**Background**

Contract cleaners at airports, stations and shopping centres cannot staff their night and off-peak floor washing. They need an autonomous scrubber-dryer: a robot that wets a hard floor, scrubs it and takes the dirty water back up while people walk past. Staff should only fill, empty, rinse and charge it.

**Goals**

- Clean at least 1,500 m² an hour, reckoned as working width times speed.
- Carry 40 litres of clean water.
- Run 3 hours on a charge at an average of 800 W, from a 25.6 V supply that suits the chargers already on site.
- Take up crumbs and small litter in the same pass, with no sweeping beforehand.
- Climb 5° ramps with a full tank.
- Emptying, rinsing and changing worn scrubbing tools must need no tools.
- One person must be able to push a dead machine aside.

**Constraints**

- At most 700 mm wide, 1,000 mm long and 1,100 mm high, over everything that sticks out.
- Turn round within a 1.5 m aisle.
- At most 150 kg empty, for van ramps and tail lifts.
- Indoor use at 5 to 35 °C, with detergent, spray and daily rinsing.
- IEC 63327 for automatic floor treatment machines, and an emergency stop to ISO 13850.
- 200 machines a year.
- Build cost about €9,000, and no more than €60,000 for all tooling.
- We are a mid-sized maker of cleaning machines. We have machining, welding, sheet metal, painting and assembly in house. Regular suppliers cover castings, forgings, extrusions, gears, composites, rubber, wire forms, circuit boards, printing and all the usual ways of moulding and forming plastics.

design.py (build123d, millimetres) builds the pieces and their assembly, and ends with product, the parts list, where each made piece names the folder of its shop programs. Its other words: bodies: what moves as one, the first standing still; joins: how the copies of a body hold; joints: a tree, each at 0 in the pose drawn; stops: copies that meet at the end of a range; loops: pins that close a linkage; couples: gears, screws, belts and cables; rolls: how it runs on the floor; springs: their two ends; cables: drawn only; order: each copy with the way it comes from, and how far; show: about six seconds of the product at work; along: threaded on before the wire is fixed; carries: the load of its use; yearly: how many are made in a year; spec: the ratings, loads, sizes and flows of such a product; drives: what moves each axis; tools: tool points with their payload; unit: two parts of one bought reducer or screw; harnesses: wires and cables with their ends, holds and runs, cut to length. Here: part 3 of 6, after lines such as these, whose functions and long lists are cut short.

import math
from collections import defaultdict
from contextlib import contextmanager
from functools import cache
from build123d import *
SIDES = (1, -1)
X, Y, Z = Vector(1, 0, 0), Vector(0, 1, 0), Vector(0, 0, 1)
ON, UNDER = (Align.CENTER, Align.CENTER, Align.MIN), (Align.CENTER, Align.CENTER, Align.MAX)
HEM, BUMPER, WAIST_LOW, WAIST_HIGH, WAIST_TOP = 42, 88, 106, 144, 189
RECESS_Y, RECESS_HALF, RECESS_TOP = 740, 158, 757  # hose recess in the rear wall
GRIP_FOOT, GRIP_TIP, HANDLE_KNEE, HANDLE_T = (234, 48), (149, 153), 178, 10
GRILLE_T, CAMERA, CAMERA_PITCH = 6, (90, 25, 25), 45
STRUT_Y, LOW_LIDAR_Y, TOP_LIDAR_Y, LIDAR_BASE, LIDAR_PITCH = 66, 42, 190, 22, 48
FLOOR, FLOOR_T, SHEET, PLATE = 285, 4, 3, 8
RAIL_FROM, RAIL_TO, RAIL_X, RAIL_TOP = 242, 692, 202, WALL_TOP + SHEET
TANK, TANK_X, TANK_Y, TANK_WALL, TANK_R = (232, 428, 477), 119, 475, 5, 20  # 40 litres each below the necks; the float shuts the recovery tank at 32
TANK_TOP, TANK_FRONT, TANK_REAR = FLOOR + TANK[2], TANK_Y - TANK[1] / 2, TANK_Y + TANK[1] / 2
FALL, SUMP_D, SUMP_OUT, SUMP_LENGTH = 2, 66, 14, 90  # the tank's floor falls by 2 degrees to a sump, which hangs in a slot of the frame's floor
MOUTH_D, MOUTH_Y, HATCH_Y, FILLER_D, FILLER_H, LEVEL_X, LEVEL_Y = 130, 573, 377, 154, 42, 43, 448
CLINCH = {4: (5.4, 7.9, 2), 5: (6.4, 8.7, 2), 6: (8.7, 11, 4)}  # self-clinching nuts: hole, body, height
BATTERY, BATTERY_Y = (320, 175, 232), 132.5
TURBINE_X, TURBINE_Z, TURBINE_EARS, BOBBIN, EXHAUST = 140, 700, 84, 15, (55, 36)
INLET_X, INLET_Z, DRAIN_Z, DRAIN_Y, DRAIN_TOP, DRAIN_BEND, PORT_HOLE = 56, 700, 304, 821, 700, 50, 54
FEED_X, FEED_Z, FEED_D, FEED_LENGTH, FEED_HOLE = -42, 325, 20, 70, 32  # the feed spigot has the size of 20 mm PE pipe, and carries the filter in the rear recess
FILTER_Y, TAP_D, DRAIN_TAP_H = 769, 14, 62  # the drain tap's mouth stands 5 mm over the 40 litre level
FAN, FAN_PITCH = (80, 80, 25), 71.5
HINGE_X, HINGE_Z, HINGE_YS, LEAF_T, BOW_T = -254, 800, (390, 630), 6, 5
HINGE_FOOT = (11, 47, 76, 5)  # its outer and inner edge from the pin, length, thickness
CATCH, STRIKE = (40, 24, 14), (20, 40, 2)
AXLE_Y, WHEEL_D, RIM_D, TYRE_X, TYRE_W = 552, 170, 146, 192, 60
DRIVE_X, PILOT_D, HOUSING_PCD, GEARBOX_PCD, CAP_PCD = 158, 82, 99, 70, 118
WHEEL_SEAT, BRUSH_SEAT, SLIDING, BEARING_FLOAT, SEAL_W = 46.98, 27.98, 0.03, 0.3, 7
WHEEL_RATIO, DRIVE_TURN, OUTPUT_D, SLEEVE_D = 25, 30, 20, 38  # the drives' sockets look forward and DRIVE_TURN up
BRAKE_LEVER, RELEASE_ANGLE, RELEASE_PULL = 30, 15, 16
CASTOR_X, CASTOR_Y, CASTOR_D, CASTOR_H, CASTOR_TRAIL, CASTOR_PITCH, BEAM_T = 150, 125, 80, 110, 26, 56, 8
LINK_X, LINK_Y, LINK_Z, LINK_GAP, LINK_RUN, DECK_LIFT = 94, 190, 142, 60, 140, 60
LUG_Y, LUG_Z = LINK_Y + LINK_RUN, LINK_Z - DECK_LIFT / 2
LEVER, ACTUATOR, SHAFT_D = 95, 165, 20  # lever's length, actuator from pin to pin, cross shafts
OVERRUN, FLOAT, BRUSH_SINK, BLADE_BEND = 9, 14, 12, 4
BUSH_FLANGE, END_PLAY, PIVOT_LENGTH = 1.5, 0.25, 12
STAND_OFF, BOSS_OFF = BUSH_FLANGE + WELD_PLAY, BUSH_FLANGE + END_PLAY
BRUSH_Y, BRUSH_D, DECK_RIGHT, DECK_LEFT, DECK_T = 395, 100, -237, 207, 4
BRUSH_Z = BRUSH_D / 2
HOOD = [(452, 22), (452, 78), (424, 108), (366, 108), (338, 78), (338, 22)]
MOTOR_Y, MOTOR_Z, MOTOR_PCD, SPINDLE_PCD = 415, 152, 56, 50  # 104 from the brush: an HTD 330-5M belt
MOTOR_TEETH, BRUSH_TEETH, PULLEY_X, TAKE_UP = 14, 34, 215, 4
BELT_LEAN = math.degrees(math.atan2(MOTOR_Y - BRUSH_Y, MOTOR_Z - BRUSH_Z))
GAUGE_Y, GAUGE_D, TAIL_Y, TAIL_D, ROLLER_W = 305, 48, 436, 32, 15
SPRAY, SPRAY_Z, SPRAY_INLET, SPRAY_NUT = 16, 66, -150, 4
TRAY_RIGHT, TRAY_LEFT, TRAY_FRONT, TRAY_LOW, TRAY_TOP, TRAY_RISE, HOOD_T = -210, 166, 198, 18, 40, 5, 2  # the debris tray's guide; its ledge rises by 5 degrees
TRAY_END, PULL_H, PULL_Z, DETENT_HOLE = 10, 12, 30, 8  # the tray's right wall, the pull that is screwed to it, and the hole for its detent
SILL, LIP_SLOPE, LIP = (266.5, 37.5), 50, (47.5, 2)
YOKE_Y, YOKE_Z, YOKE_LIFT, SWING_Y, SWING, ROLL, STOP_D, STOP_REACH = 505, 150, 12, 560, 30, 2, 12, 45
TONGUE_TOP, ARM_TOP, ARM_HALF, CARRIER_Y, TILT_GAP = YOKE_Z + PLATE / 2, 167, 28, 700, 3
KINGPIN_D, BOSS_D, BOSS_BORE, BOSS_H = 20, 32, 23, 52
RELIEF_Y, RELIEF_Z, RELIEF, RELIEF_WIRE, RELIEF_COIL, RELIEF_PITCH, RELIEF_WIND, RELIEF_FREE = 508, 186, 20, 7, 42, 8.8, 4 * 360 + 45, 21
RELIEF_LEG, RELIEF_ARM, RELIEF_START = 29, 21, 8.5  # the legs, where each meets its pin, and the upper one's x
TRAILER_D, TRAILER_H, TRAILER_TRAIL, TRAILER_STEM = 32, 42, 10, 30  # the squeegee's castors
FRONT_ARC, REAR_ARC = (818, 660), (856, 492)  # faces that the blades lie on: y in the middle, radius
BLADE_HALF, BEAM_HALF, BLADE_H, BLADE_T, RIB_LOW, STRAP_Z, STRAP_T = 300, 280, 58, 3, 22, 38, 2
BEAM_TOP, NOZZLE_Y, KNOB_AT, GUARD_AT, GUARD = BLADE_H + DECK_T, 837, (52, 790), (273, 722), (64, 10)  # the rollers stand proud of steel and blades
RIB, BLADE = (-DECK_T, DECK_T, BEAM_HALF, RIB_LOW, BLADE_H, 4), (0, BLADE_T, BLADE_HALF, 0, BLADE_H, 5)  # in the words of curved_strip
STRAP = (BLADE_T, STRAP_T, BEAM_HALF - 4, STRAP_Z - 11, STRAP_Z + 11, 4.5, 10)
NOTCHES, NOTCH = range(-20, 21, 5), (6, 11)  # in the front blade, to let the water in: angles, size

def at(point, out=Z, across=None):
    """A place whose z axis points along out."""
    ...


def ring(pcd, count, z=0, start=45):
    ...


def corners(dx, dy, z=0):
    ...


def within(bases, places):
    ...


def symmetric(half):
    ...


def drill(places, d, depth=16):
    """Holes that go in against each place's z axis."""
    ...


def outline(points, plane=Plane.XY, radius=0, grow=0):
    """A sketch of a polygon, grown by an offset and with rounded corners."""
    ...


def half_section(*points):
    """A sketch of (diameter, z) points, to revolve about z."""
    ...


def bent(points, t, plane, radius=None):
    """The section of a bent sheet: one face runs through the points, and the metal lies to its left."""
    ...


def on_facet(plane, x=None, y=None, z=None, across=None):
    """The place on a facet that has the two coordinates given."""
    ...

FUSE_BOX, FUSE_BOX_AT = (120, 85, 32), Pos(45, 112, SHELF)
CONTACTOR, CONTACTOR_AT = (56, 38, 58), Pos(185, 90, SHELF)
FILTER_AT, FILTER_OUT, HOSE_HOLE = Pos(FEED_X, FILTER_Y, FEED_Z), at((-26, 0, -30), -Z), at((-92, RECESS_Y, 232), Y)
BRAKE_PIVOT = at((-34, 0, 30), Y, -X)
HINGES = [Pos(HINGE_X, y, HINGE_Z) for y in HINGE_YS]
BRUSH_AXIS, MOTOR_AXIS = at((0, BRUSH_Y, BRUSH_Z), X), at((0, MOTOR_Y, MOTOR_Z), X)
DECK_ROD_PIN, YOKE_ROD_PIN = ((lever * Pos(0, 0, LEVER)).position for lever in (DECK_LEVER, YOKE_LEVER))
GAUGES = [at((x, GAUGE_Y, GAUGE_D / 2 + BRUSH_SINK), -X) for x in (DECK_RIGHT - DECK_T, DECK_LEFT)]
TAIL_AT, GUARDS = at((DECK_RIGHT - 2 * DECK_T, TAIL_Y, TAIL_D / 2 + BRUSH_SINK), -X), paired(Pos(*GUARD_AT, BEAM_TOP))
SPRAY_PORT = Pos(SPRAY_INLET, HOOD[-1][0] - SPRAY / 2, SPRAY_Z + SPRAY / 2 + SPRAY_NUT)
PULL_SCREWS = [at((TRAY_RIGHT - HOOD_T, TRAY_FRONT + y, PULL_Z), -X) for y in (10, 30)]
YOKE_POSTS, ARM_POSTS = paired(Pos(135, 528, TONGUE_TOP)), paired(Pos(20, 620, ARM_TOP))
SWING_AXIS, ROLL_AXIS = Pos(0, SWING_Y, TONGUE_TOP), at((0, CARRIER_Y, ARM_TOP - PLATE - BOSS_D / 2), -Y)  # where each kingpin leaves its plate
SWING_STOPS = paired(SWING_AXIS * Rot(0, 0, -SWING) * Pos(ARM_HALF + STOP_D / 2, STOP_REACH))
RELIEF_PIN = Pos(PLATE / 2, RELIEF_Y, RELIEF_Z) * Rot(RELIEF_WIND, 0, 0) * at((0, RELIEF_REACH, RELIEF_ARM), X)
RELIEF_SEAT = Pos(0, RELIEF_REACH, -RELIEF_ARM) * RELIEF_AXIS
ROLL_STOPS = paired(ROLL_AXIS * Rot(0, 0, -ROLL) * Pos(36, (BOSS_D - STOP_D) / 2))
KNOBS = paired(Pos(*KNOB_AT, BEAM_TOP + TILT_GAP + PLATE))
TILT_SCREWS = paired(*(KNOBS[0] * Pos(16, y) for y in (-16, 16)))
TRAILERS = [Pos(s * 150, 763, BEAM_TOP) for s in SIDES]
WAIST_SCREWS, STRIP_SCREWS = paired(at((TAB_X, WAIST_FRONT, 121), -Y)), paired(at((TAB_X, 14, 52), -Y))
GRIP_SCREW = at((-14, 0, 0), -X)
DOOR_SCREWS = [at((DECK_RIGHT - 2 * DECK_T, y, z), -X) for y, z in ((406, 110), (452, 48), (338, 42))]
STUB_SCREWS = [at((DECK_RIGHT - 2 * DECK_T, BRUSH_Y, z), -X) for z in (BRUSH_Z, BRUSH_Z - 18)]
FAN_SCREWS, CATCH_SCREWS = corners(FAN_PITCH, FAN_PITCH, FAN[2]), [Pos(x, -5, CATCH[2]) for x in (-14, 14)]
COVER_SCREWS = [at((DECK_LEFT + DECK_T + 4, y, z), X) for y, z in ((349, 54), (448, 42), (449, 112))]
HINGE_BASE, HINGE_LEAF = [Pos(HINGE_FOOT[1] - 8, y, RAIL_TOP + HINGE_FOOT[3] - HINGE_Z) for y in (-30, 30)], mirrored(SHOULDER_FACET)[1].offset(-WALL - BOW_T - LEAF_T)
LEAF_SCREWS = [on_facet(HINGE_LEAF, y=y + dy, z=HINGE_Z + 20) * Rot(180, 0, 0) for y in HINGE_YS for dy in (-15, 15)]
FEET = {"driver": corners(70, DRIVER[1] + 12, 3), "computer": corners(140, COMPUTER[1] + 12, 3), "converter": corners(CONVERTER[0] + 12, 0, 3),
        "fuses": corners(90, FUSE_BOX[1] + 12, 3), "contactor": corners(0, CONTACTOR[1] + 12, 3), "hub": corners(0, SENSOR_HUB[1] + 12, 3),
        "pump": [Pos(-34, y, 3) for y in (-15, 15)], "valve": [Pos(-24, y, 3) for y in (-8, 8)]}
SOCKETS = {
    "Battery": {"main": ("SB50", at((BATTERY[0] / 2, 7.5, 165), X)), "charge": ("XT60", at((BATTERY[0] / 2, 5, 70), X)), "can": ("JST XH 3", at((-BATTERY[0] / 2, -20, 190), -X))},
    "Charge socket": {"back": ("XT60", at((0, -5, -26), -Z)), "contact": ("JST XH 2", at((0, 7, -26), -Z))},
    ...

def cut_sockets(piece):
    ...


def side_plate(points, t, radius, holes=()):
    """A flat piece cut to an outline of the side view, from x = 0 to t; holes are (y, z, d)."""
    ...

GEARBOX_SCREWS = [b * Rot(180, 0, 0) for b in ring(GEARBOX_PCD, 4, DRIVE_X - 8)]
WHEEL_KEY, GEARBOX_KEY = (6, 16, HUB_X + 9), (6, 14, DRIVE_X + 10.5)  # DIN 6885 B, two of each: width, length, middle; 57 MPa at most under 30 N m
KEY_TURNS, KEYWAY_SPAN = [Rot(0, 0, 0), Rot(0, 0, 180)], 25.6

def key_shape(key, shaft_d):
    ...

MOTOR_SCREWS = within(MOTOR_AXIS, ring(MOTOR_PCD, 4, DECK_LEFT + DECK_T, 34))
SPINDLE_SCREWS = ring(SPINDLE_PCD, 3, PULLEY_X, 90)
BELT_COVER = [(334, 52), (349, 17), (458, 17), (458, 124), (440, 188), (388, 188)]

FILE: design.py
def make_tray_pull():
    """Its foot stops the tray on the ledge's wall, and a finger hooks behind its end, 20 mm inside the skirt."""
    with BuildPart() as p:
        extrude(bent([(TRAY_RIGHT, TRAY_FRONT), (TRAY_RIGHT, 244), (DECK_RIGHT - 12, 244), (DECK_RIGHT - 12, 262)], HOOD_T, Plane.XY.offset(PULL_Z)), PULL_H / 2, both=True)
        drill(PULL_SCREWS, 3.9, HOOD_T)
    return p.part


def make_tray_lip():
    """It lifts over the litter, and leads what the brush throws up into the tray."""
    with BuildPart() as p:
        Box(TRAY_LEFT - TRAY_RIGHT, *LIP, align=(Align.CENTER, Align.MIN, Align.MIN))
    return p.part


def make_deck_lug():
    foot, knee = (tuple(Vector(HOOD[4]) + (Vector(HOOD[3]) - Vector(HOOD[4])) * f)[:2] for f in (0.1, 0.95))
    return side_plate([foot, knee, (LUG_Y + 13, LUG_Z + LINK_GAP + 13), (LUG_Y - 13, LUG_Z + LINK_GAP + 13), (LUG_Y - 13, LUG_Z - 12)], PLATE, 4,
                      [(LUG_Y, LUG_Z, 8), (LUG_Y, LUG_Z + LINK_GAP, 8)])


def yz(places, d):
    return [(s.position.Y, s.position.Z, d) for s in places]


def make_right_end_plate():
    """Its arch lets the brush out sideways."""
    return side_plate([(293, 18), (336, 18), (336, 34), (459, 34), (459, 111), (406, 120), (362, 111), (318, 76), (293, 42)], DECK_T, 3,
                      [(BRUSH_Y, BRUSH_Z, BRUSH_D + 1), *yz(DOOR_SCREWS, 4), *yz(GAUGES[:1], 6)])


def make_left_end_plate():
    """The motor slides in slots to tension the belt."""
    with BuildPart() as p:
        add(side_plate([(293, 17), (458, 17), (458, 150), (442, 190), (386, 190), (318, 76), (293, 42)], DECK_T, 3,
                       [(BRUSH_Y, BRUSH_Z, 38.3), *yz(COVER_SCREWS + within(BRUSH_AXIS, SPINDLE_SCREWS), 4), *yz(GAUGES[1:], 6)]))
        with BuildSketch(Plane.YZ):
            for y, z, d in [(MOTOR_Y, MOTOR_Z, 30.3), *yz(MOTOR_SCREWS, 5.5)]:
                with Locations((y, z)):
                    SlotCenterToCenter(TAKE_UP, d, rotation=90 - BELT_LEAN)
        extrude(amount=DECK_T, mode=Mode.SUBTRACT)
    return p.part


def make_brush_door():
    return side_plate([(406, 122), (438, 86), (459, 52), (459, 36), (447, 17), (342, 17), (331, 34), (331, 56), (358, 94)], DECK_T, 4,
                      [*yz(DOOR_SCREWS, 4.5), *yz(STUB_SCREWS, 5.5), *yz([TAIL_AT], 6)])


IDLER_AT, IDLER_BEARING, IDLER_D = at((DECK_RIGHT - DECK_T, BRUSH_Y, BRUSH_Z), X), 14, 36  # z inward from the door
SPINDLE_BEARINGS, SPINDLE_SPACER = (PULLEY_X - 32, PULLEY_X - 8), (16, 12.05, 16)


def make_idler_stub():
    with BuildPart() as p:
        revolve(half_section((0, 0), (50, 0), (50, 5), (48, 6), (16, 6), (16, IDLER_BEARING - 0.6), (15.2, IDLER_BEARING), (12.01, IDLER_BEARING), (12.01, IDLER_BEARING + 8),
                             (11, IDLER_BEARING + 9), (0, IDLER_BEARING + 9)), Axis.Z)
        drill([at((0, s.position.Z - BRUSH_Z, 0), -Z) for s in STUB_SCREWS], 5, 8)
    return p.part


def make_idler_hub():
    """A closed cup that stays on the door with its bearing and seal, and plugs into the brush's core."""
    mouth, floor = IDLER_BEARING - SEAL_W, IDLER_BEARING + 8
    return round_part((28.8, mouth), (44, mouth), (44, 9), (IDLER_D, 9), (IDLER_D, 26), (28, 33), (0, 33), (0, floor + 3), (24, floor + 3), (24, floor), (BRUSH_SEAT, floor), (BRUSH_SEAT, mouth + 0.4))


def make_spindle_housing():
    """Seats for two 6001 bearings and a 16 x 28 x 7 seal."""
    plate, (first, second) = DECK_LEFT + DECK_T, SPINDLE_BEARINGS
    mouth, loose = first - SEAL_W - 1, BRUSH_SEAT + SLIDING
    with BuildPart() as p:
        revolve(half_section((28.8, mouth), (32, mouth), (38, mouth + 6), (38, plate), (60, plate), (60, PULLEY_X), (28.8, PULLEY_X), (loose, PULLEY_X - 0.4),
                             (loose, second - BEARING_FLOAT), (24, second - BEARING_FLOAT), (24, first + 8), (BRUSH_SEAT, first + 8), (BRUSH_SEAT, mouth + 0.4)), Axis.Z)
        drill(SPINDLE_SCREWS, 4.5, 5)
    return p.part


SPINDLE_HEX, SPINDLE_FLAT = (22, PULLEY_X - 70, PULLEY_X - 50), (5, PULLEY_X + 6, PULLEY_X + 22)  # size, from, to
SPINDLE_NOSE, BRUSH_PLAY = 10, 2


def make_spindle():
    """k6 under the 6001 bearings."""
    flats, start, collar = SPINDLE_HEX
    with BuildPart() as p:
        revolve(half_section((0, start - SPINDLE_NOSE), (8, start - SPINDLE_NOSE), (21, start), (25, start + 4), (25, collar), (16, collar), (16, SPINDLE_BEARINGS[0] - 0.6),
                             (15.2, SPINDLE_BEARINGS[0]), (12.01, SPINDLE_BEARINGS[0]), (12.01, PULLEY_X),
                             (11.98, PULLEY_X + 1), (11.98, SPINDLE_FLAT[2] - 0.5), (11, SPINDLE_FLAT[2]), (0, SPINDLE_FLAT[2])), Axis.Z)
        with Locations(*ring(flats + 4, 6, start, 0)):
            Box(4, 20, collar - start, align=ON, mode=Mode.SUBTRACT)
        with Locations((SPINDLE_FLAT[0] + 2, 0, SPINDLE_FLAT[1])):
            Box(4, 12, 20, align=ON, mode=Mode.SUBTRACT)
    return p.part


def make_belt_cover():
    plate, deep = DECK_LEFT + DECK_T, 33
    with BuildPart() as p:
        extrude(outline(BELT_COVER, Plane.YZ.offset(plate), 6), deep)
        chamfer(p.edges().group_by(Axis.X)[-1], 1.5)
        extrude(outline([(320, 0), (470, 0), (470, 49), (320, 51)], Plane.YZ.offset(plate + deep - 1)), 2, mode=Mode.SUBTRACT)
        extrude(outline(BELT_COVER, Plane.YZ.offset(plate), 3.5, -2.5), deep - 3.5, mode=Mode.SUBTRACT)
        with Locations(*within(COVER_SCREWS, [Pos(0, 0, -4)])):
            Cylinder(7, deep - 3, align=ON)
        drill(within(COVER_SCREWS, [Pos(0, 0, deep)]), 9, deep)
        drill(COVER_SCREWS, 4.5)
    return p.part


JETS = [at((x, HOOD[-1][0] - SPRAY / 2, SPRAY_Z - SPRAY / 2), -Z) for x in range(-207, 200, 64)]


def make_spray_bar():
    with BuildPart() as p:
        with BuildSketch(Plane.YZ.offset(DECK_RIGHT)):
            with Locations((HOOD[-1][0] - SPRAY / 2, SPRAY_Z)):
                RectangleRounded(SPRAY, SPRAY, 2)
                Rectangle(SPRAY - 4, SPRAY - 4, mode=Mode.SUBTRACT)
        extrude(amount=DECK_LEFT - DECK_RIGHT)
        drill(JETS, 1.5, 3)
        drill([SPRAY_PORT], 7, SPRAY_NUT + 3)  # DIN 929 weld nut
    return p.part


def make_roller(d, width=ROLLER_W):
    """Runs on an 8 mm shoulder screw."""
    with BuildPart() as p:
        revolve(half_section((8.2, 0), (16, 0), (16, ROLLER_W - width + 0.5), (d - 5, ROLLER_W - width + 0.5), (d, ROLLER_W - width + 3), (d, ROLLER_W - 2), (d - 5, ROLLER_W + 0.5),
                             (8.2, ROLLER_W + 0.5)), Axis.Z)
    return p.part


# ---------------------------------------------------------------- Squeegee
def make_tongue():
    root, half = YOKE_Y + SHAFT_D / 2, YOKE_POSTS[0].position.X + 10
    with BuildPart() as p:
        extrude(outline(symmetric([(5, YOKE_Y + 23), (5, root), (half, root), (half, 538), (62, 598)]), Plane.XY.offset(TONGUE_TOP), 4), -PLATE)
        drill([SWING_AXIS], KINGPIN_D)
        drill(SWING_STOPS, STOP_D)
        drill(YOKE_POSTS, 5)
    return p.part


def make_kingpin():
    """Welded in its plate from behind, in the chamfer. Under a foot on the raised beam, the relief spring keeps its bending below 50 MPa."""
    d, top = KINGPIN_D - 0.03, BOSS_H + 2 * BOSS_OFF
    return round_part((0, -PLATE), (d - 6, -PLATE), (d, 3 - PLATE), (d, top - 1), (d - 1.5, top), (8, top), (8, top - 18), (0, top - 18))


def make_swing_boss():
    return round_part((BOSS_BORE + 0.8, 0), (BOSS_D - 1, 0), (BOSS_D, 0.5), (BOSS_D, BOSS_H - 0.5), (BOSS_D - 1, BOSS_H), (BOSS_BORE + 0.8, BOSS_H), (BOSS_BORE, BOSS_H - 0.4), (BOSS_BORE, 0.4))


def make_relief_lug():
    """It sits astride the yoke's shaft and on the tongue, and carries the lever's kingpin and the spring's fixed pin."""
    _, y, z = RELIEF_SEAT.position
    return side_plate([(YOKE_Y - 17, TONGUE_TOP), (y + 14, TONGUE_TOP), (y + 14, z + 9), (RELIEF_Y + 15, RELIEF_Z + 19), (RELIEF_Y - 19, RELIEF_Z + 19)], PLATE, 4,
                      [(YOKE_Y, YOKE_Z, SHAFT_D + 0.3), (RELIEF_Y, RELIEF_Z, KINGPIN_D), (y, z, STOP_D)])


def make_relief_lever():
    """The rod's pin lies at the front end of its slot, which is level halfway through the relief. Its tail bears on the yoke's shaft."""
    _, y, z = YOKE_ROD_PIN
    toe, heel = (tuple((Pos(0, YOKE_Y, YOKE_Z) * Rot(45, 0, 0) * Pos(0, SHAFT_D / 2, s)).position)[1:] for s in (-3, 8))
    with BuildPart() as p:
        with BuildSketch(Plane.YZ) as sketch:
            Polygon(toe, (toe[0] + 4, toe[1] + 2), (RELIEF_Y + 23, RELIEF_Z - 12), (y + FLOAT + 10, z + 10), (y - 13, z + 13), (RELIEF_Y - 25, RELIEF_Z + 6), (RELIEF_Y - 22, heel[1] + 1), heel, align=None)
            fillet(sketch.vertices().sort_by(Axis.Y)[2:], 6)
            with Locations((RELIEF_Y, RELIEF_Z)):
                Circle(BOSS_D / 2 + 0.15, mode=Mode.SUBTRACT)
            with Locations(Pos(y, z) * Rot(0, 0, -RELIEF / 2) * Pos(FLOAT / 2, 0)):
                SlotCenterToCenter(FLOAT, 8.3, mode=Mode.SUBTRACT)
        extrude(amount=PLATE / 2, both=True)
        drill([RELIEF_PIN], STOP_D)
    return p.part


def make_relief_spring():
    """0.7 N m a degree, and 860 MPa at most. Its legs press a pin of the lug and one of the lever."""
    with BuildPart() as p:
        with BuildLine():
            coil = Helix(RELIEF_PITCH, RELIEF_PITCH * RELIEF_WIND / 360, RELIEF_COIL / 2, lefthand=True)
        with BuildSketch(Plane(coil @ 0, z_dir=coil % 0)):
            Circle(RELIEF_WIRE / 2)
        sweep(path=coil, is_frenet=True)
        for end, way in zip(p.faces().filter_by(GeomType.PLANE).sort_by(Axis.Z), (Y, (-Y).rotate(Axis.Z, -RELIEF_WIND))):
            extrude(end, RELIEF_LEG, way)
    return p.part


def make_swing_arm():
    """An upright boss for the swing, and one along its underside for the roll."""
    start, end = SWING_Y - 23, CARRIER_Y - 2
    with BuildPart() as p:
        extrude(outline(symmetric([(16, start), (ARM_HALF, start + 12), (ARM_HALF, end - 40), (44, end - 20), (44, end)]), Plane.XY.offset(ARM_TOP), 5), -PLATE)
        drill([Pos(0, SWING_Y, ARM_TOP)], BOSS_D + 0.3)
        drill(ARM_POSTS, 5)
    return p.part


def make_beam_carrier():
    """It rolls on the arm, so that the beam follows the floor. The knobs draw the beam against four screws, which set its tilt."""
    foot, back, screw = BEAM_TOP + TILT_GAP, TILT_SCREWS[1].position.Y + 8, TILT_SCREWS[0].position
    with BuildPart() as p:
        extrude(bent([(CARRIER_Y, ARM_TOP), (CARRIER_Y, foot), (back, foot)], PLATE, Plane.YZ, 1.5 * PLATE), 90, both=True)
        extrude(outline(symmetric([(50, CARRIER_Y - 10), (50, 745), (screw.X + 10, screw.Y - 8), (screw.X + 10, back), (30, back), (16, back - 10)]), radius=4), 200, mode=Mode.INTERSECT)
        drill([ROLL_AXIS], KINGPIN_D)
        drill(ROLL_STOPS, STOP_D)
        drill(TILT_SCREWS, 6)
        with BuildSketch(Plane.XY.offset(foot)):  # open slots: the beam breaks away if it snags
            with Locations(*((s * KNOB_AT[0], KNOB_AT[1] + 15) for s in SIDES)):
                SlotCenterToCenter(30, 8.6, rotation=90)
        extrude(amount=PLATE, mode=Mode.SUBTRACT)
    return p.part


def arc_y(arc, x, grow=0):
    middle, radius = arc
    return middle - radius + math.sqrt((radius + grow) ** 2 - x * x)


def blade_screws(arc, way):
    """way: -1 in front of the beam, 1 behind it."""
    middle, radius = arc
    return [Pos(0, middle - radius, STRAP_Z) * Rot(0, 0, math.degrees(math.asin(s * x / radius))) * at((0, radius + way * (BLADE_T + STRAP_T), 0), Y * way)
            for s in SIDES for x in (45, 135, 225, 268)]


def curved_strip(arc, way, start, t, half, low, high, hole, corner=0):
    """A rolled strip from start to start + t off the arc's face, with the blade screws' holes."""
    middle, radius = arc
    angle = math.degrees(math.asin(half / radius))
    with BuildPart() as p:
        with BuildSketch(Plane(Pos(0, middle - radius, 0) * Rot(0, 0, -angle) * Plane.YZ.location)):
            with Locations((radius + way * (start + t / 2), (low + high) / 2)):
                Rectangle(t, high - low)
        revolve(axis=Axis((0, middle - radius, 0), Z), revolution_arc=2 * angle)
        if corner:
            fillet(p.edges().sort_by(SortBy.LENGTH)[:4], corner)
        drill(blade_screws(arc, way), hole, 10)
    return p.part


def make_rib(arc, way):
    return curved_strip(arc, way, *RIB)


def make_strap(arc, way):
    return curved_strip(arc, way, *STRAP)


def make_rear_blade():
    return curved_strip(REAR_ARC, 1, *BLADE)


def make_front_blade():
    middle, radius = FRONT_ARC
    with BuildPart() as p:
        add(curved_strip(FRONT_ARC, -1, *BLADE))
        with Locations(*(Pos(0, middle - radius, 0) * Rot(0, 0, a) * Pos(0, radius, 0) for a in NOTCHES)):
            Box(NOTCH[0], 10, 2 * NOTCH[1], mode=Mode.SUBTRACT)
    return p.part


def make_squeegee_plate():
    with BuildPart() as p:
        with BuildSketch(Plane.XY.offset(BLADE_H)) as sketch:
            with BuildLine():
                front, rear = (ThreePointArc(*((x, arc_y(arc, x, way * BLADE_T)) for x in (-BEAM_HALF - 3, 0, BEAM_HALF + 3))) for arc, way in ((FRONT_ARC, -1), (REAR_ARC, 1)))
                Line(front @ 0, rear @ 0)
                Line(front @ 1, rear @ 1)
            make_face()
            fillet(sketch.vertices(), 5)
            with Locations((0, KNOB_AT[1] + 5)):
                RectangleRounded(2 * KNOB_AT[0] + 52, 60, 8)
            for s, guard, trailer in zip(SIDES, GUARDS, TRAILERS):  # ears
                for ear, root in ((guard, (-s * 10, 22)), (trailer, (0, 24))):
                    tip = Vector(ear.position.X, ear.position.Y)
                    SlotCenterPoint(tip + root, tip, 22)
        extrude(amount=DECK_T)
        drill([Pos(0, NOZZLE_Y, BEAM_TOP)], 31)
        drill(KNOBS, 10.5)  # DIN 929 weld nuts
        drill(GUARDS, 6)
        drill(TRAILERS, 8.4)
    return p.part


def tube(outside, bore, length):
    with BuildPart() as p:
        Cylinder(outside / 2, length, align=ON)
        Cylinder(bore / 2, length, align=ON, mode=Mode.SUBTRACT)
    return p.part

NOZZLE = (38, 35, 40)  # for a 38 mm hose
POST_EYE, POST_D, SPRING_D, SPRING_WIRE = 17, 8, 24, 2.8
SPRING_ENDS = [(a.position + Z * POST_EYE, b.position + Z * POST_EYE) for a, b in zip(YOKE_POSTS, ARM_POSTS)]
SPRING_FITTED = round((SPRING_ENDS[0][1] - SPRING_ENDS[0][0]).length - POST_D - 1.4, 1)


def make_nozzle():
    return tube(*NOZZLE)


def make_centring_spring():
    return tube(SPRING_D, SPRING_D - 2 * SPRING_WIRE, SPRING_FITTED)  # 2.2 N/mm, hooked over a post at each end


# ---------------------------------------------------------------- Standard parts
def round_part(*points):
    with BuildPart() as p:
        revolve(half_section(*points), Axis.Z)
    return p.part


def headed(shank, head, key, sunk):
    """A screw: its shank's and its head's outline, and a hexagon socket."""
    with BuildPart() as p:
        revolve(half_section(*shank, *head, (0, head[-1][1])), Axis.Z)
        with BuildSketch(Plane.XY.offset(head[-1][1])):
            RegularPolygon(key / 2, 6, major_radius=False)
        extrude(amount=-sunk, mode=Mode.SUBTRACT)
    return p.part


def shank(d, length):
    return [(0, -length), (0.8 * d, -length), (d, 0.1 * d - length), (d, 0)]


def make_button_screw(d, length):
    head, key = {3: (5.7, 2), 4: (7.6, 2.5), 5: (9.5, 3), 6: (10.5, 4), 8: (14, 5)}[d]
    return headed(shank(d, length), [(head, 0), (head, 0.08 * d), (0.9 * head, 0.22 * d), (0.55 * head, 0.55 * d)], key, 0.3 * d)


def make_cap_screw(d, length):
    head, key = {5: (8.5, 4), 8: (13, 6)}[d]
    return headed(shank(d, length), [(head, 0), (head, 0.9 * d), (0.9 * head, d)], key, 0.55 * d)


def make_tapping_screw(d, length):
    return headed([(0, -length), (0.2 * d, -length), (d, 0.8 * d - length), (d, 0)], [(1.89 * d, 0), (1.89 * d, 0.48 * d), (1.28 * d, 0.83 * d)], 0.7 * d, 0.45 * d)


def make_shoulder_screw(d, shoulder, thread, length):
    """ISO 7379."""
    return headed([(0, -shoulder - length), (thread, -shoulder - length), (thread, -shoulder), (d - 0.03, -shoulder), (d - 0.03, 0)],
                  [(1.6 * d, 0), (1.6 * d, 0.65 * d), (1.5 * d, 0.7 * d)], d / 2, 0.4 * d)


def hexagon(flats, length, bore):
    with BuildPart() as p:
        with BuildSketch():
            RegularPolygon(flats / 2, 6, major_radius=False)
            Circle(bore / 2, mode=Mode.SUBTRACT)
        extrude(amount=length)
    return p.part


def make_lock_nut(d):
    flats, metal, high = {4: (7, 3.2, 5), 5: (8, 4.7, 6.2), 6: (10, 5.2, 7)}[d]
    with BuildPart() as p:
        add(hexagon(flats, metal, d))
        revolve(half_section((d, metal), (0.94 * flats, metal), (0.8 * flats, high), (d, high)), Axis.Z)
    return p.part


def make_clinch_nut(d):
    hole, body, high = CLINCH[d]
    return round_part((d, -0.9), (hole, -0.9), (hole, 0), (body, 0), (body, high), (d, high))


def make_stud(d, length):
    return round_part((0, 0), (d, 0), (d, length - 0.12 * d), (0.76 * d, length), (0, length))


def make_standoff():
    with BuildPart() as p:
        add(hexagon(5.5, 8, 3))
        with Locations((0, 0, 1.5)):
            Cylinder(1.5, 5, align=UNDER)
    return p.part


def make_e_clip():
    with BuildPart() as p:
        add(tube(12, 6, 0.7))
        with Locations((5, 0, 0)):
            Box(10, 5.2, 2, mode=Mode.SUBTRACT)
    return p.part


def make_clevis_pin():
    return round_part((0, 3), (14, 3), (14, 0), (8, 0), (8, -20.2), (6, -20.2), (6, -20.95), (8, -20.95), (8, -23), (7, -24), (0, -24))


def make_bush(pin, seat, collar, length):
    """Its bore is drawn as it is after pressing in."""
    return round_part((pin + 0.06, -length), (seat + 0.06, -length), (seat + 0.06, 0), (collar, 0), (collar, BUSH_FLANGE), (pin + 0.06, BUSH_FLANGE))


def make_grommet(bore, hole, sheet):
    return round_part((bore, 2), (hole + 6, 2), (hole + 6, 0), (hole, 0), (hole, -sheet), (hole + 2, -sheet), (hole, -sheet - 2), (bore, -sheet - 2))


def make_knob(d, thread, length, high):
    with BuildPart() as p:
        revolve(half_section(*shank(thread, length), (2.2 * thread, 0), (2.2 * thread, 0.4 * high), (d, 0.55 * high), (d, 0.9 * high), (0.8 * d, high), (0, high)), Axis.Z)
        drill(ring(1.16 * d, 6, high), 0.36 * d, high)
    return p.part


def make_pad(t):
    with BuildPart() as p:
        Box(120, 10, t, align=ON)
    return p.part


def make_tie_mount():
    with BuildPart() as p:
        Box(19, 19, 1.5, align=ON)
        Box(9, 9, 5, align=ON)
        with Locations((0, 0, 1.5)):
            Box(5, 10, 2, align=ON, mode=Mode.SUBTRACT)
    return p.part


# ---------------------------------------------------------------- Bought units
def socket_boss(piece, size):
    """A raised boss under each of a round unit's sockets, and the sockets."""
    with Locations(*(mouth for _, mouth in SOCKETS[piece].values())):
        Box(*size, align=UNDER)
    cut_sockets(piece)


def make_gearbox_case():
    with BuildPart() as p:
        revolve(half_section((12.4, 103), (60, 103), (60, DRIVE_X - 8), (80, DRIVE_X - 8), (80, DRIVE_X), (49.96, DRIVE_X), (49.96, DRIVE_X + 2.5), (OUTPUT_D + 0.1, DRIVE_X + 2.5),
                             (OUTPUT_D + 0.1, 142), (48, 142), (48, 109), (12.4, 109)), Axis.Z)
        drill(GEARBOX_SCREWS, 5.5)
    return p.part


def make_gearbox_output():
    with BuildPart() as p:
        revolve(half_section((0, 126), (12.4, 126), (12.4, 109.2), (47, 109.2), (47, 141.8), (OUTPUT_D, 141.8), (OUTPUT_D, DRIVE_X + 18), (0, DRIVE_X + 18)), Axis.Z)
        add([turn * key_shape(GEARBOX_KEY, OUTPUT_D) for turn in KEY_TURNS])
    return p.part


def make_wheel_stator():
    with BuildPart() as p:
        revolve(half_section((8.1, 45), (60, 45), (60, 103), (12.1, 103), (12.1, 96), (31, 96), (31, 52), (8.1, 52)), Axis.Z)
        socket_boss("Wheel stator", (20, 20, 12))
    return p.part


def make_wheel_rotor():
    """Shaft with the encoder's disc, the brake's disc, the magnets and the sun pinion."""
    return round_part((0, 13), (40, 13), (40, 14), (8, 14), (8, 38), (46, 38), (46, 42), (8, 42), (8, 52.2), (30, 52.2), (30, 95.8), (12, 95.8), (12, 125), (0, 125))


def make_wheel_brake():
    with BuildPart() as p:
        revolve(half_section((9, 22), (58, 22), (58, 45), (48, 45), (48, 37.8), (9, 37.8)), Axis.Z)
        socket_boss("Wheel brake", (12, 12, 9))
        with Locations(*within(BRAKE_PIVOT, [Pos(-2, 0, s * 7.6) for s in SIDES])):
            Box(12, 8, 3)
        with Locations(BRAKE_PIVOT):
            Cylinder(2, 14)
    return p.part


def make_brake_lever():
    """Own frame: its pivot along z. Drawn toward the other motor, it lifts the brake's armature."""
    with BuildPart() as p:
        with BuildSketch():
            Circle(4)
            Rectangle(BRAKE_LEVER + 5, 3, align=(Align.MIN, Align.CENTER))
            Circle(2.03, mode=Mode.SUBTRACT)
        extrude(amount=6, both=True)
        drill([at((BRAKE_LEVER, 1.5, 0), Y)], 2, 3)
    return p.part


def make_wheel_encoder():
    with BuildPart() as p:
        revolve(half_section((0, 7), (50, 7), (50, 22), (9, 22), (9, 15), (42, 15), (42, 11), (0, 11)), Axis.Z)
        socket_boss("Wheel encoder", (17, 15, 10))
    return p.part


def make_tyre():
    with BuildPart() as p:
        revolve(half_section((RIM_D, TYRE_X), (WHEEL_D, TYRE_X), (WHEEL_D, TYRE_X + TYRE_W), (RIM_D, TYRE_X + TYRE_W)), Axis.Z)
        fillet(p.edges().filter_by(GeomType.CIRCLE).group_by(SortBy.RADIUS)[-1], 7)
    return p.part


CASTOR_AXLE = at((0, CASTOR_TRAIL, CASTOR_D / 2 - CASTOR_H), X)


def make_castor_plate():
    with BuildPart() as p:
        with BuildSketch():
            RectangleRounded(CASTOR_PITCH + 16, CASTOR_PITCH + 16, 8)
        extrude(amount=-3)
        revolve(half_section((0, -3), (56, -3), (56, -9), (12, -9), (12, -19.1), (24, -19.1), (24, -22), (0, -22)), Axis.Z)
        drill(corners(CASTOR_PITCH, CASTOR_PITCH), 6.6, 3.5)
    return p.part


def make_castor_fork():
    axle = CASTOR_AXLE.position
    with BuildPart() as p:
        revolve(half_section((12.1, -9), (56, -9), (56, -19), (12.1, -19)), Axis.Z)
        for x in (-20, 17):
            extrude(outline([(-18, -17), (19, -17), (axle.Y + 12, axle.Z - 11), (axle.Y - 10, axle.Z - 11)], Plane.YZ.offset(x), 2), 3)
        with Locations(CASTOR_AXLE):
            Cylinder(5, 44)
    return p.part


def make_castor_wheel():
    with BuildPart() as p:
        with Locations(CASTOR_AXLE):
            Cylinder(CASTOR_D / 2, 28)
            fillet(p.edges().filter_by(GeomType.CIRCLE), 5)
            Cylinder(12, 33.6)
            Cylinder(5.05, 34, mode=Mode.SUBTRACT)
    return p.part


TRAILER_AXLE = at((0, TRAILER_TRAIL, TRAILER_D / 2 - TRAILER_H), X)


def make_trailer_stem():
    return round_part((0, TRAILER_STEM), (8, TRAILER_STEM), (8, 0), (20, 0), (20, -3), (6, -3), (6, -7.1), (11, -7.1), (11, -8.5), (0, -8.5))


def make_trailer_fork():
    axle = TRAILER_AXLE.position
    with BuildPart() as p:
        revolve(half_section((6.1, -3), (24, -3), (24, -7), (6.1, -7)), Axis.Z)
        for x in (-9, 7):
            extrude(outline([(-7, -5), (7, -5), (axle.Y + 6, axle.Z - 5), (axle.Y - 5, axle.Z - 5)], Plane.YZ.offset(x), 1), 2)
        with Locations(TRAILER_AXLE):
            Cylinder(2.5, 20)
    return p.part


def make_trailer_wheel():
    with BuildPart() as p:
        with Locations(TRAILER_AXLE):
            Cylinder(TRAILER_D / 2, 13.6)
            fillet(p.edges().filter_by(GeomType.CIRCLE), 3)
            Cylinder(2.55, 14, mode=Mode.SUBTRACT)
    return p.part


def clevis(z, way, throat):
    with BuildPart() as p:
        with Locations((0, 0, z + way * (throat / 2 - 2))):
            Box(20, 18, throat + 14)
        with Locations((0, 0, z)):
            Box(PLATE + 1.6, 20, 2 * throat, mode=Mode.SUBTRACT)
        drill([at((10, 0, z), X)], 8.1, 21)
    return p.part


def make_actuator_case():
    """Own frame: the rear pin along x, the rod along z."""
    with BuildPart() as p:
        add(clevis(0, 1, 16))
        with BuildSketch(Plane.XY.offset(14)):
            with Locations((-19, 0)):
                SlotCenterToCenter(38, 40)
        extrude(amount=30)
        with Locations((-38, 0, 44)):
            Cylinder(18, 70, align=ON)
        revolve(half_section((22.1, 44), (28, 44), (28, 120), (18.1, 120), (18.1, 105), (22.1, 105)), Axis.Z)
        cut_sockets("Actuator case")
    return p.part


def make_actuator_rod():
    with BuildPart() as p:
        revolve(half_section((0, 44 + OVERRUN), (22, 44 + OVERRUN), (22, 64), (18, 64), (18, ACTUATOR - FLOAT - 17), (0, ACTUATOR - FLOAT - 17)), Axis.Z)
        add(clevis(ACTUATOR, -1, FLOAT + 13))
    return p.part


def make_brush_stator():
    z = DECK_LEFT
    with BuildPart() as p:
        revolve(half_section((0, z - 125), (72, z - 125), (76, z - 123), (76, z), (30, z), (30, z + 2), (8.1, z + 2), (8.1, z - 14), (39, z - 14), (39, z - 90), (0, z - 90)), Axis.Z)
        drill([MOTOR_AXIS.inverse() * s for s in MOTOR_SCREWS], 5, 14)
        cut_sockets("Brush stator")
    return p.part


def make_brush_rotor():
    with BuildPart() as p:
        revolve(half_section((0, DECK_LEFT - 89.8), (38, DECK_LEFT - 89.8), (38, DECK_LEFT - 14.2), (8, DECK_LEFT - 14.2), (8, SPINDLE_FLAT[2]), (0, SPINDLE_FLAT[2])), Axis.Z)
        with Locations((5.5, 0, SPINDLE_FLAT[1])):
            Box(4, 12, 20, align=ON, mode=Mode.SUBTRACT)
    return p.part


def pulley_d(teeth):
    return round(teeth * 5 / math.pi - 1.14, 2)  # HTD 5M


def make_pulley(teeth, bore, set_screw, flanged):
    d, z = pulley_d(teeth), PULLEY_X
    with BuildPart() as p:
        revolve(half_section((bore, z), (16, z), (16, z + 4), (d, z + 4), (d, z + 22), (bore, z + 22)), Axis.Z)
        with Locations(*ring(d - 1, teeth, z + 4, 0)):
            Cylinder(1.5, 18, align=ON, mode=Mode.SUBTRACT)
        if flanged:
            add([Pos(0, 0, z + side) * tube(d + 6, bore, 1) for side in (4, 21)])
        drill([at((d / 2, 0, z + 13), X)], set_screw, d / 2)
    return p.part


def make_belt():
    """Own frame: the brush's axis along x, the motor above it along z."""
    span = math.hypot(MOTOR_Y - BRUSH_Y, MOTOR_Z - BRUSH_Z)
    large, small = pulley_d(BRUSH_TEETH) / 2, pulley_d(MOTOR_TEETH) / 2
    tilt = math.degrees(math.asin((large - small) / span))
    with BuildPart() as p:
        for back, mode in ((1.8, Mode.ADD), (0, Mode.SUBTRACT)):
            with BuildSketch(Plane.YZ):
                with BuildLine():
                    low, high = CenterArc((0, 0), large + back, 180 - tilt, 180 + 2 * tilt), CenterArc((0, span), small + back, tilt, 180 - 2 * tilt)
                    Line(low @ 1, high @ 0)
                    Line(high @ 1, low @ 0)
                make_face()
            extrude(amount=7.5, both=True, mode=mode)
    return p.part


def make_brush_roller():
    right, left = DECK_RIGHT + 5, DECK_LEFT - 3
    with BuildPart() as p:
        with BuildSketch(Plane.XY.offset(right)):
            Circle(28)
            with PolarLocations(BRUSH_D / 2 - 12, 16):
                Rectangle(26, 7)
            Circle(BRUSH_D / 2, mode=Mode.INTERSECT)
        extrude(amount=left - right)
        revolve(half_section((0, right), (IDLER_D + 3, right), (IDLER_D + 0.1, right + 2), (IDLER_D + 0.1, right + 26), (21, right + 26), (21, SPINDLE_HEX[2] - 3), (42, SPINDLE_HEX[2] + 7),
                             (42, left - 8), (52, left), (0, left)), Axis.Z, mode=Mode.SUBTRACT)
        with BuildSketch(Plane.XY.offset(SPINDLE_HEX[1] - BRUSH_PLAY)):
            RegularPolygon(SPINDLE_HEX[0] / 2 + 0.15, 6, major_radius=False, rotation=30)
        extrude(amount=25, mode=Mode.SUBTRACT)
    return p.part


STRIP = [(258, 152), (258, 72), (222, 14)]  # the strip brush's outer face


def make_safety_edge():
    """On the strip brush's steel back, half a millimetre behind the nose's free lower band, which gives under a touch.
    Scanners and sonars stop the machine short of what they see, and slow it to a creep near it; the edge is the last resort, for what lies under their beams."""
    corner, side = Vector(STRIP[2]), Vector(STRIP[1])
    with BuildPart() as p:
        extrude(bent(symmetric([tuple(corner + (side - corner) * 0.85)[:2], STRIP[2]]), 10.5, Plane.XY.offset(62), 24), 16)
    return p.part


def make_strip_brush():
    with BuildPart() as p:
        extrude(bent(symmetric(STRIP)[::-1], 10, Plane.XY.offset(1), 14), 77)
        with Locations(*((x, 15, 0) for x in range(-210, 211, 12)), *(Pos(s * 257, y, 0) * Rot(0, 0, 90) for s in SIDES for y in range(80, 150, 12))):  # tufts
            Box(1.5, 6, 2 * HEM, mode=Mode.SUBTRACT)
        drill(STRIP_SCREWS, 4.5)
    return p.part


def twin_sensor(piece, face, cans, can_d, deep):
    """A stadium face, bedded on sealant, with two cans through the cover."""
    front = Plane.XY.offset(2.5)
    with BuildPart() as p:
        with BuildSketch(front):
            SlotOverall(*face)
        extrude(amount=-2)
        with Locations(*within(cans, [Pos(0, 0, 1)])):
            Cylinder(can_d / 2, deep + 1, align=UNDER)
        with BuildSketch(front):
            with Locations(*cans):
                Circle(can_d / 2)
                Circle(can_d / 2 - 1.5, mode=Mode.SUBTRACT)
        extrude(amount=-1, mode=Mode.SUBTRACT)
        cut_sockets(piece)
    return p.part


def make_depth_camera():
    with BuildPart() as p:
        with BuildSketch(Plane.XY.offset(-2)):
            SlotOverall(*CAMERA[:2])
        extrude(amount=2 - CAMERA[2])
        with BuildSketch():
            SlotOverall(CAMERA[0] - 2.4, CAMERA[1] - 2.4)
            SlotOverall(CAMERA[0] - 7, CAMERA[1] - 7, mode=Mode.SUBTRACT)
        extrude(amount=-2)
        drill([c * Rot(180, 0, 0) for c in corners(CAMERA_PITCH, 0, -CAMERA[2])], 3, 4)
        cut_sockets("Depth camera")
    return p.part


def make_camera_glass():
    with BuildPart() as p:
        with BuildSketch(Plane.XY.offset(-0.3)):
            SlotOverall(CAMERA[0] - 7, CAMERA[1] - 7)
        extrude(amount=-1.7)
        drill([Pos(x, 0, -0.3) for x in (-32, -17, 6, 32)], 8, 0.4)
    return p.part


def make_lidar():
    with BuildPart() as p:
        with BuildSketch():
            RectangleRounded(60, 60, 6)
        extrude(amount=LIDAR_BASE)
        revolve(half_section((0, 22), (54, 22), (54, 28), (51, 28), (51, 39), (54, 39), (54, 44), (50, 46), (0, 46)), Axis.Z)
        drill(corners(LIDAR_PITCH, LIDAR_PITCH, LIDAR_BASE), 3, LIDAR_BASE)
        cut_sockets("Lidar")
    return p.part


def boxed_unit(piece, size, feet, fins=0):
    """A cased unit on separate feet, with fins across its front and back."""
    with BuildPart() as p:
        Box(*size, align=ON)
        fillet(p.edges().filter_by(Axis.Z), 3)
        with Locations(*feet):
            Box(14, 14, 3, align=UNDER)
        if fins:
            with Locations((0, 0, 10)), GridLocations((size[0] - 24) / (fins - 1), size[1], fins, 2):
                Box(4, 12, size[2], align=ON, mode=Mode.SUBTRACT)
        drill(feet, 3.4, 3)
        cut_sockets(piece)
    return p.part


LUG_T = 1.2
STUDS = {"Contactor": [Pos(0, y, CONTACTOR[2]) for y in (-10, 10)], "Fuse box": [Pos(43, y, FUSE_BOX[2]) for y in (-30, -10, 10, 30)]}


def studded_unit(piece, size, feet):
    with BuildPart() as p:
        add(boxed_unit(piece, size, feet))
        with Locations(*STUDS[piece]):
            Cylinder(3, 12, align=ON)
    return p.part


def make_terminal_boot():
    """It grips the stud's end, and covers the nut and the lug's barrel, which lies along x."""
    with BuildPart() as p:
        for wide, high, mode in ((17, 15, Mode.ADD), (14, 12, Mode.SUBTRACT)):
            Cylinder(wide / 2, high, align=ON, mode=mode)
            Box(24, wide, high, align=(Align.MIN, Align.CENTER, Align.MIN), mode=mode)
        revolve(half_section((5.6, 8), (9, 8), (9, 12), (5.6, 12)), Axis.Z)
    return p.part


def make_battery():
    with BuildPart() as p:
        Box(*BATTERY, align=ON)
        fillet(p.edges(), 5)
        with Locations(*corners(200, 0, BATTERY[2])):  # hand holds
            Box(30, 100, 30, mode=Mode.SUBTRACT)
        cut_sockets("Battery")
    return p.part


def make_turbine():
    """Own frame: z from the inlet's face toward the motor."""
    outlet = at((EXHAUST[0], -90, EXHAUST[1]), -Y)
    with BuildPart() as p:
        revolve(half_section((0, 0), (139, 0), (145, 3), (145, 57), (139, 60), (90, 60), (90, 122), (84, 125), (0, 125)), Axis.Z)
        with Locations(*ring(2 * TURBINE_EARS - 8, 3, 0, 30)):
            Box(24, 16, 4, align=ON)
        with Locations(outlet):
            Cylinder(19, 70, align=UNDER)
        with Locations((0, 0, 22)):
            Cylinder(68, 30, align=ON, mode=Mode.SUBTRACT)
        drill([outlet], 33, 68)
        drill([at((0, 0, 0), -Z)], 34, 24)
        drill(ring(2 * TURBINE_EARS, 3, 4, 30), 5.5, 4)
        drill(ring(56, 8, 125), 12, 4)  # cooling air
        socket_boss("Turbine", (19, 12, 10))
    return p.part


def make_fan():
    with BuildPart() as p:
        with BuildSketch():
            RectangleRounded(*FAN[:2], 4)
            Circle(38, mode=Mode.SUBTRACT)
            Circle(16)
        extrude(amount=FAN[2])
        with Locations(*ring(54, 4, 0)):
            Box(26, 3, 3, align=ON)
        with Locations(*within(ring(50, 7, 14), [Rot(40, 0, 0)])):
            Box(22, 18, 1.2)
        with BuildSketch(Plane.XY.offset(FAN[2])), GridLocations(8, 0, 9, 1):  # finger guard
            Rectangle(2, FAN[1] - 2)
        extrude(amount=-2)
        drill(FAN_SCREWS, 4.5, FAN[2])
    return p.part


def make_lid_catch():
    with BuildPart() as p:
        Box(*CATCH, align=ON)
        drill(CATCH_SCREWS, 3.4)
    return p.part


def make_lid_strike():
    with BuildPart() as p:
        Box(*STRIKE, align=ON)
    return p.part


def make_float_valve():
    """Elbow on the air spigot, with a ball in a cage under it. Own frame: the air port, the tank toward -z."""
    down = at((0, 0, -52), -Y)
    with BuildPart() as p:
        with Locations((0, 0, -TANK_WALL - 1)):
            Cylinder(22, 46, align=UNDER)
        with Locations(down * Pos(0, 0, -25)):
            Cylinder(26, 125, align=ON)
        with Locations(down * Pos(0, 0, -21)):
            Cylinder(15, 60, align=ON, mode=Mode.SUBTRACT)
        with Locations(down * Pos(0, 0, 26)):
            Cylinder(23, 71, align=ON, mode=Mode.SUBTRACT)
        with Locations(*within(down, ring(50, 10, 62))):
            Box(10, 8, 60, mode=Mode.SUBTRACT)
        drill([Pos()], 37.75, 22)
        drill([Pos()], 28, 50)
    return p.part


def make_float_ball():
    with BuildPart() as p:
        Sphere(20)
    return p.part


def make_level_float():
    with BuildPart() as p:
        revolve(half_section((0, -450), (14, -450), (14, -446), (25, -444), (25, -420), (8, -418), (8, 5), (30, 5), (30, 22), (0, 22)), Axis.Z)
        socket_boss("Level float", (11, 10, 6))
    return p.part


def make_level_bung():
    """Squeezed by 11% in the tank's hole, with a bead behind the wall."""
    return round_part((8, -12), (26, -12), (32, -TANK_WALL - 2), (30.4, -TANK_WALL), (30.4, 0), (38, 0), (38, 5), (8, 5))


def bent_hose(outside, bore, radius, *points):
    """It sets out along z."""
    with BuildPart() as p:
        with BuildLine() as path:
            FilletPolyline(*points, radius=radius)
        with BuildSketch(Plane.XY.offset(points[0][2])):
            Circle(outside / 2)
            Circle(bore / 2, mode=Mode.SUBTRACT)
        sweep(path=path.wire())
    return p.part


ELBOW_Y, ELBOW_DROP, HOSE_START = 792, 60, RECESS_Y + 1 - TANK_REAR
CUFF = (46, 37.2)  # outside and bore of the rubber that grips a 38 mm spigot


def make_drain_hose():
    """Own frame: the drain port, z out of the tank; the hose climbs along -y."""
    run = DRAIN_Y - TANK_REAR - SUMP_OUT
    return bent_hose(*CUFF, DRAIN_BEND, (0, 0, HOSE_START - SUMP_OUT), (0, 0, run), (0, DRAIN_Z - DRAIN_TOP, run))


def make_inlet_elbow():
    run = ELBOW_Y - TANK_REAR
    return bent_hose(*CUFF, 30, (0, 0, HOSE_START), (0, 0, run), (0, ELBOW_DROP, run))


def make_spout():
    """Inside the recovery tank, it turns the inlet's jet into the basket. Own frame: the inlet port."""
    knee = MOUTH_Y + TANK_X - INLET_X - TANK_REAR
    return bent_hose(*CUFF, 30, (0, 0, -20), (0, 0, knee), (17, 0, knee - 17))


def make_hose_clamp(d):
    with BuildPart() as p:
        add(tube(d + 1.6, d, 9))
        with Locations((0, d / 2 + 4.2, 0)):
            Box(16, 8, 9, align=ON)
    return p.part


PORT_Z, PUMP_IN, PUMP_OUT, VALVE_IN, VALVE_OUT = 46, 32, -32, 24, -14


def make_pump():
    with BuildPart() as p:
        Box(44, 44, PORT_Z + 22, align=ON)
        fillet(p.edges().filter_by(Axis.Z), 6)
        Cylinder(19, 130, align=ON)
        with Locations((-22, 0, 0)):
            Box(38, 42, 3, align=ON)
        with Locations(at((0, PUMP_OUT, PORT_Z), Y)):
            Cylinder(6, PUMP_IN - PUMP_OUT, align=ON)
            Cylinder(2, PUMP_IN - PUMP_OUT, align=ON, mode=Mode.SUBTRACT)
        drill(FEET["pump"], 3.4)
        cut_sockets("Pump")
    return p.part


def make_valve():
    with BuildPart() as p:
        Box(26, 26, PORT_Z + 12, align=ON)
        Cylinder(14, 80, align=ON)
        with Locations((-16, 0, 0)):
            Box(30, 28, 3, align=ON)
        with Locations(at((0, 0, PORT_Z), Y)):
            Cylinder(6, VALVE_IN, align=ON)
        Cylinder(6, -VALVE_OUT, align=UNDER)
        drill([at((0, VALVE_IN, PORT_Z), Y)], 4, VALVE_IN)
        drill([at((0, 0, VALVE_OUT), -Z)], 4.4, PORT_Z - VALVE_OUT + 3)
        drill(FEET["valve"], 3.4)
        cut_sockets("Valve")
    return p.part


def make_filter_head():
    """Own frame: the tap's axis, level with the spigot. The water passes the tap, goes down into the bowl, and rises through the mesh to the outlet; the mesh is left out."""
    socket, outlet = at((0, RECESS_Y + 3 - FILTER_Y, 0), -Y), FILTER_OUT * Pos(0, 0, -14)
    with BuildPart() as p:
        revolve(half_section((0, -30), (30, -30), (30, -22), (36, -22), (36, 12), (32, 14), (0, 14)), Axis.Z)
        with Locations(socket):
            Cylinder(15, 18, align=UNDER)
        with Locations(FILTER_OUT):
            Cylinder(7, 20, align=UNDER)
        with Locations(outlet * Pos(6, 0, 0)):
            Box(12, 12, 11)
        with Locations(outlet * Pos(8, 0, 0)):
            Box(16, 6, 6, mode=Mode.SUBTRACT)
        drill([socket], FEED_D - 0.06, TANK_REAR + FEED_LENGTH - RECESS_Y - 3)
        drill([socket], 8, -socket.position.Y)
        drill([Pos(0, 0, 14)], TAP_D, 22)
        drill([Pos(0, 0, 10.6)], TAP_D + 3.2, 1.7)  # for the tap's collar
        drill([Pos()], 8, 30)
        drill([FILTER_OUT], 6, 17)
        drill([at((-10, 0, -30), -Z)], 6, 17)
    return p.part


def make_filter_bowl():
    """It unscrews by hand; its O-ring is left out."""
    return round_part((0, -76), (26, -76), (36, -70), (36, -22), (30, -22), (30, -69), (22, -73), (0, -73))


def make_filter_tap():
    with BuildPart() as p:
        revolve(half_section((0, -8), (TAP_D - 0.1, -8), (TAP_D - 0.1, 9), (TAP_D + 3, 9), (TAP_D + 3, 11), (TAP_D - 0.1, 11), (TAP_D - 0.1, 16), (20, 16), (20, 19), (0, 19)), Axis.Z)
        with Locations((0, 0, 19)):
            Box(6, 36, 14, align=ON)
        drill([at((0, -TAP_D / 2, 0), -Y)], 8, TAP_D / 2)
        drill([at((0, 0, -8), -Z)], 8.5, 13)
    return p.part


DRAIN_BALL, BALL_D = at((0, 0, DRAIN_TAP_H / 2), X), 42


def make_drain_tap_body():
    """Own frame: the hose's end. Its barbed tail goes into the hose."""
    with BuildPart() as p:
        revolve(half_section((28, -26), (36, -26), (39, -19), (38, -18), (38, 0), (48, 0), (52, 6), (52, DRAIN_TAP_H - 12), (38, DRAIN_TAP_H - 5), (38, DRAIN_TAP_H), (28, DRAIN_TAP_H)), Axis.Z)
        with Locations(DRAIN_BALL):
            Cylinder(10, 29, align=ON)
            Sphere(BALL_D / 2, mode=Mode.SUBTRACT)
            Cylinder(5.05, 29, align=ON, mode=Mode.SUBTRACT)
    return p.part


def make_drain_tap_ball():
    with BuildPart() as p:
        with Locations(DRAIN_BALL):
            Sphere(BALL_D / 2 - 0.1)
            Cylinder(5, 30, align=ON)
        with Locations(DRAIN_BALL * Pos(0, 0, 29.1)):
            Box(56, 10, 14, align=ON)
        drill([at(DRAIN_BALL.position + Y * BALL_D / 2, Y)], 28, BALL_D)
    return p.part


def panel_unit(piece, *points):
    with BuildPart() as p:
        revolve(half_section(*points), Axis.Z)
        cut_sockets(piece)
    return p.part


def make_touch_screen():
    with BuildPart() as p:
        with BuildSketch():
            RectangleRounded(168, 104, 6)
        extrude(amount=3)
        Box(154, 86, 16, align=UNDER)
        cut_sockets("Touch screen")
    return p.part


def make_grip():
    """Own frame: z from the horn's foot to its tip. Its collar straddles the horn's knee, and a screw locks it on."""
    length = math.dist(GRIP_FOOT, GRIP_TIP)
    with BuildPart() as p:
        revolve(half_section((0, -9), (28, -9), (31, -7), (31, 17), (29, 18), (29, length - 2), (25, length), (0, length)), Axis.Z)
        Box(HANDLE_T, 20, length - 6, align=ON, mode=Mode.SUBTRACT)
        Box(HANDLE_T, 32, 22, mode=Mode.SUBTRACT)
        drill([GRIP_SCREW * Pos(0, 0, 2)], 9, 2)
        drill([GRIP_SCREW], 4.5, 10)
    return p.part


def make_hinge_base():
    """The screws stand 28 mm inside the edge about which the open lid tips the foot: a lean of 100 N on the lid puts 490 N on each."""
    (outer, inner, long, t), rail = HINGE_FOOT, RAIL_TOP - HINGE_Z
    with BuildPart() as p:
        extrude(outline([(8, -3), (outer, -3), (outer, rail), (26, rail), (26, 3), (8, 3)], Plane.XZ), 22, both=True)
        with BuildSketch(Plane.XY.offset(rail)):
            with Locations(((outer + inner) / 2, 0)):
                RectangleRounded(inner - outer, long, 4)
        extrude(amount=t)
        Box(10, 20, 6, align=(Align.MIN, Align.CENTER, Align.CENTER))
        Cylinder(6, 20, rotation=(90, 0, 0))
        Cylinder(3, 44, rotation=(90, 0, 0))
        drill(HINGE_BASE, 5.5, t)
    return p.part


def make_hinge_leaf():
    under = Plane(HINGES[0].inverse() * on_facet(HINGE_LEAF, y=HINGE_YS[0], z=HINGE_Z + 14))
    with BuildPart() as p:
        Cylinder(6, 44, rotation=(90, 0, 0))
        with Locations(under.location):
            Box(32, 44, LEAF_T, align=ON)
        extrude(outline([(-6, 0), (-9, -3), (-9, -10.5), (-3, -10.5), (-3, 0)], Plane.XZ), 22, both=True)  # meets the base at 90 degrees
        Box(16, 20.2, 13, mode=Mode.SUBTRACT)
        Box(20, 20.2, 12, align=UNDER, mode=Mode.SUBTRACT)
        Cylinder(3, 44, rotation=(90, 0, 0), mode=Mode.SUBTRACT)
        drill([HINGES[0].inverse() * s for s in LEAF_SCREWS[:2]], 4.5, LEAF_T + 0.5)
    return p.part


# ---------------------------------------------------------------- List of pieces: name: (its function, what it is)
GREY, SKIRT, DARK, BLACK, COAT, STEEL = "#8e9296 plastic", "#686b70 plastic", "#55575d plastic", "black plastic", "dark grey paint", "stainless steel"
S235, INOX, ALU, ALU_SHEET = "mild steel S235", "stainless steel 304", "aluminium 6061-T6", "aluminium 5052-H32"


def made(make, material, finish, *sizes, **words):
    return cache(lambda: make(*sizes)), {"material": material, "finish": finish, **words}


def bought(make, name, finish, grams, *sizes, **words):
    return cache(lambda: make(*sizes)), {"bought": name, "finish": finish, "grams": grams, **words}
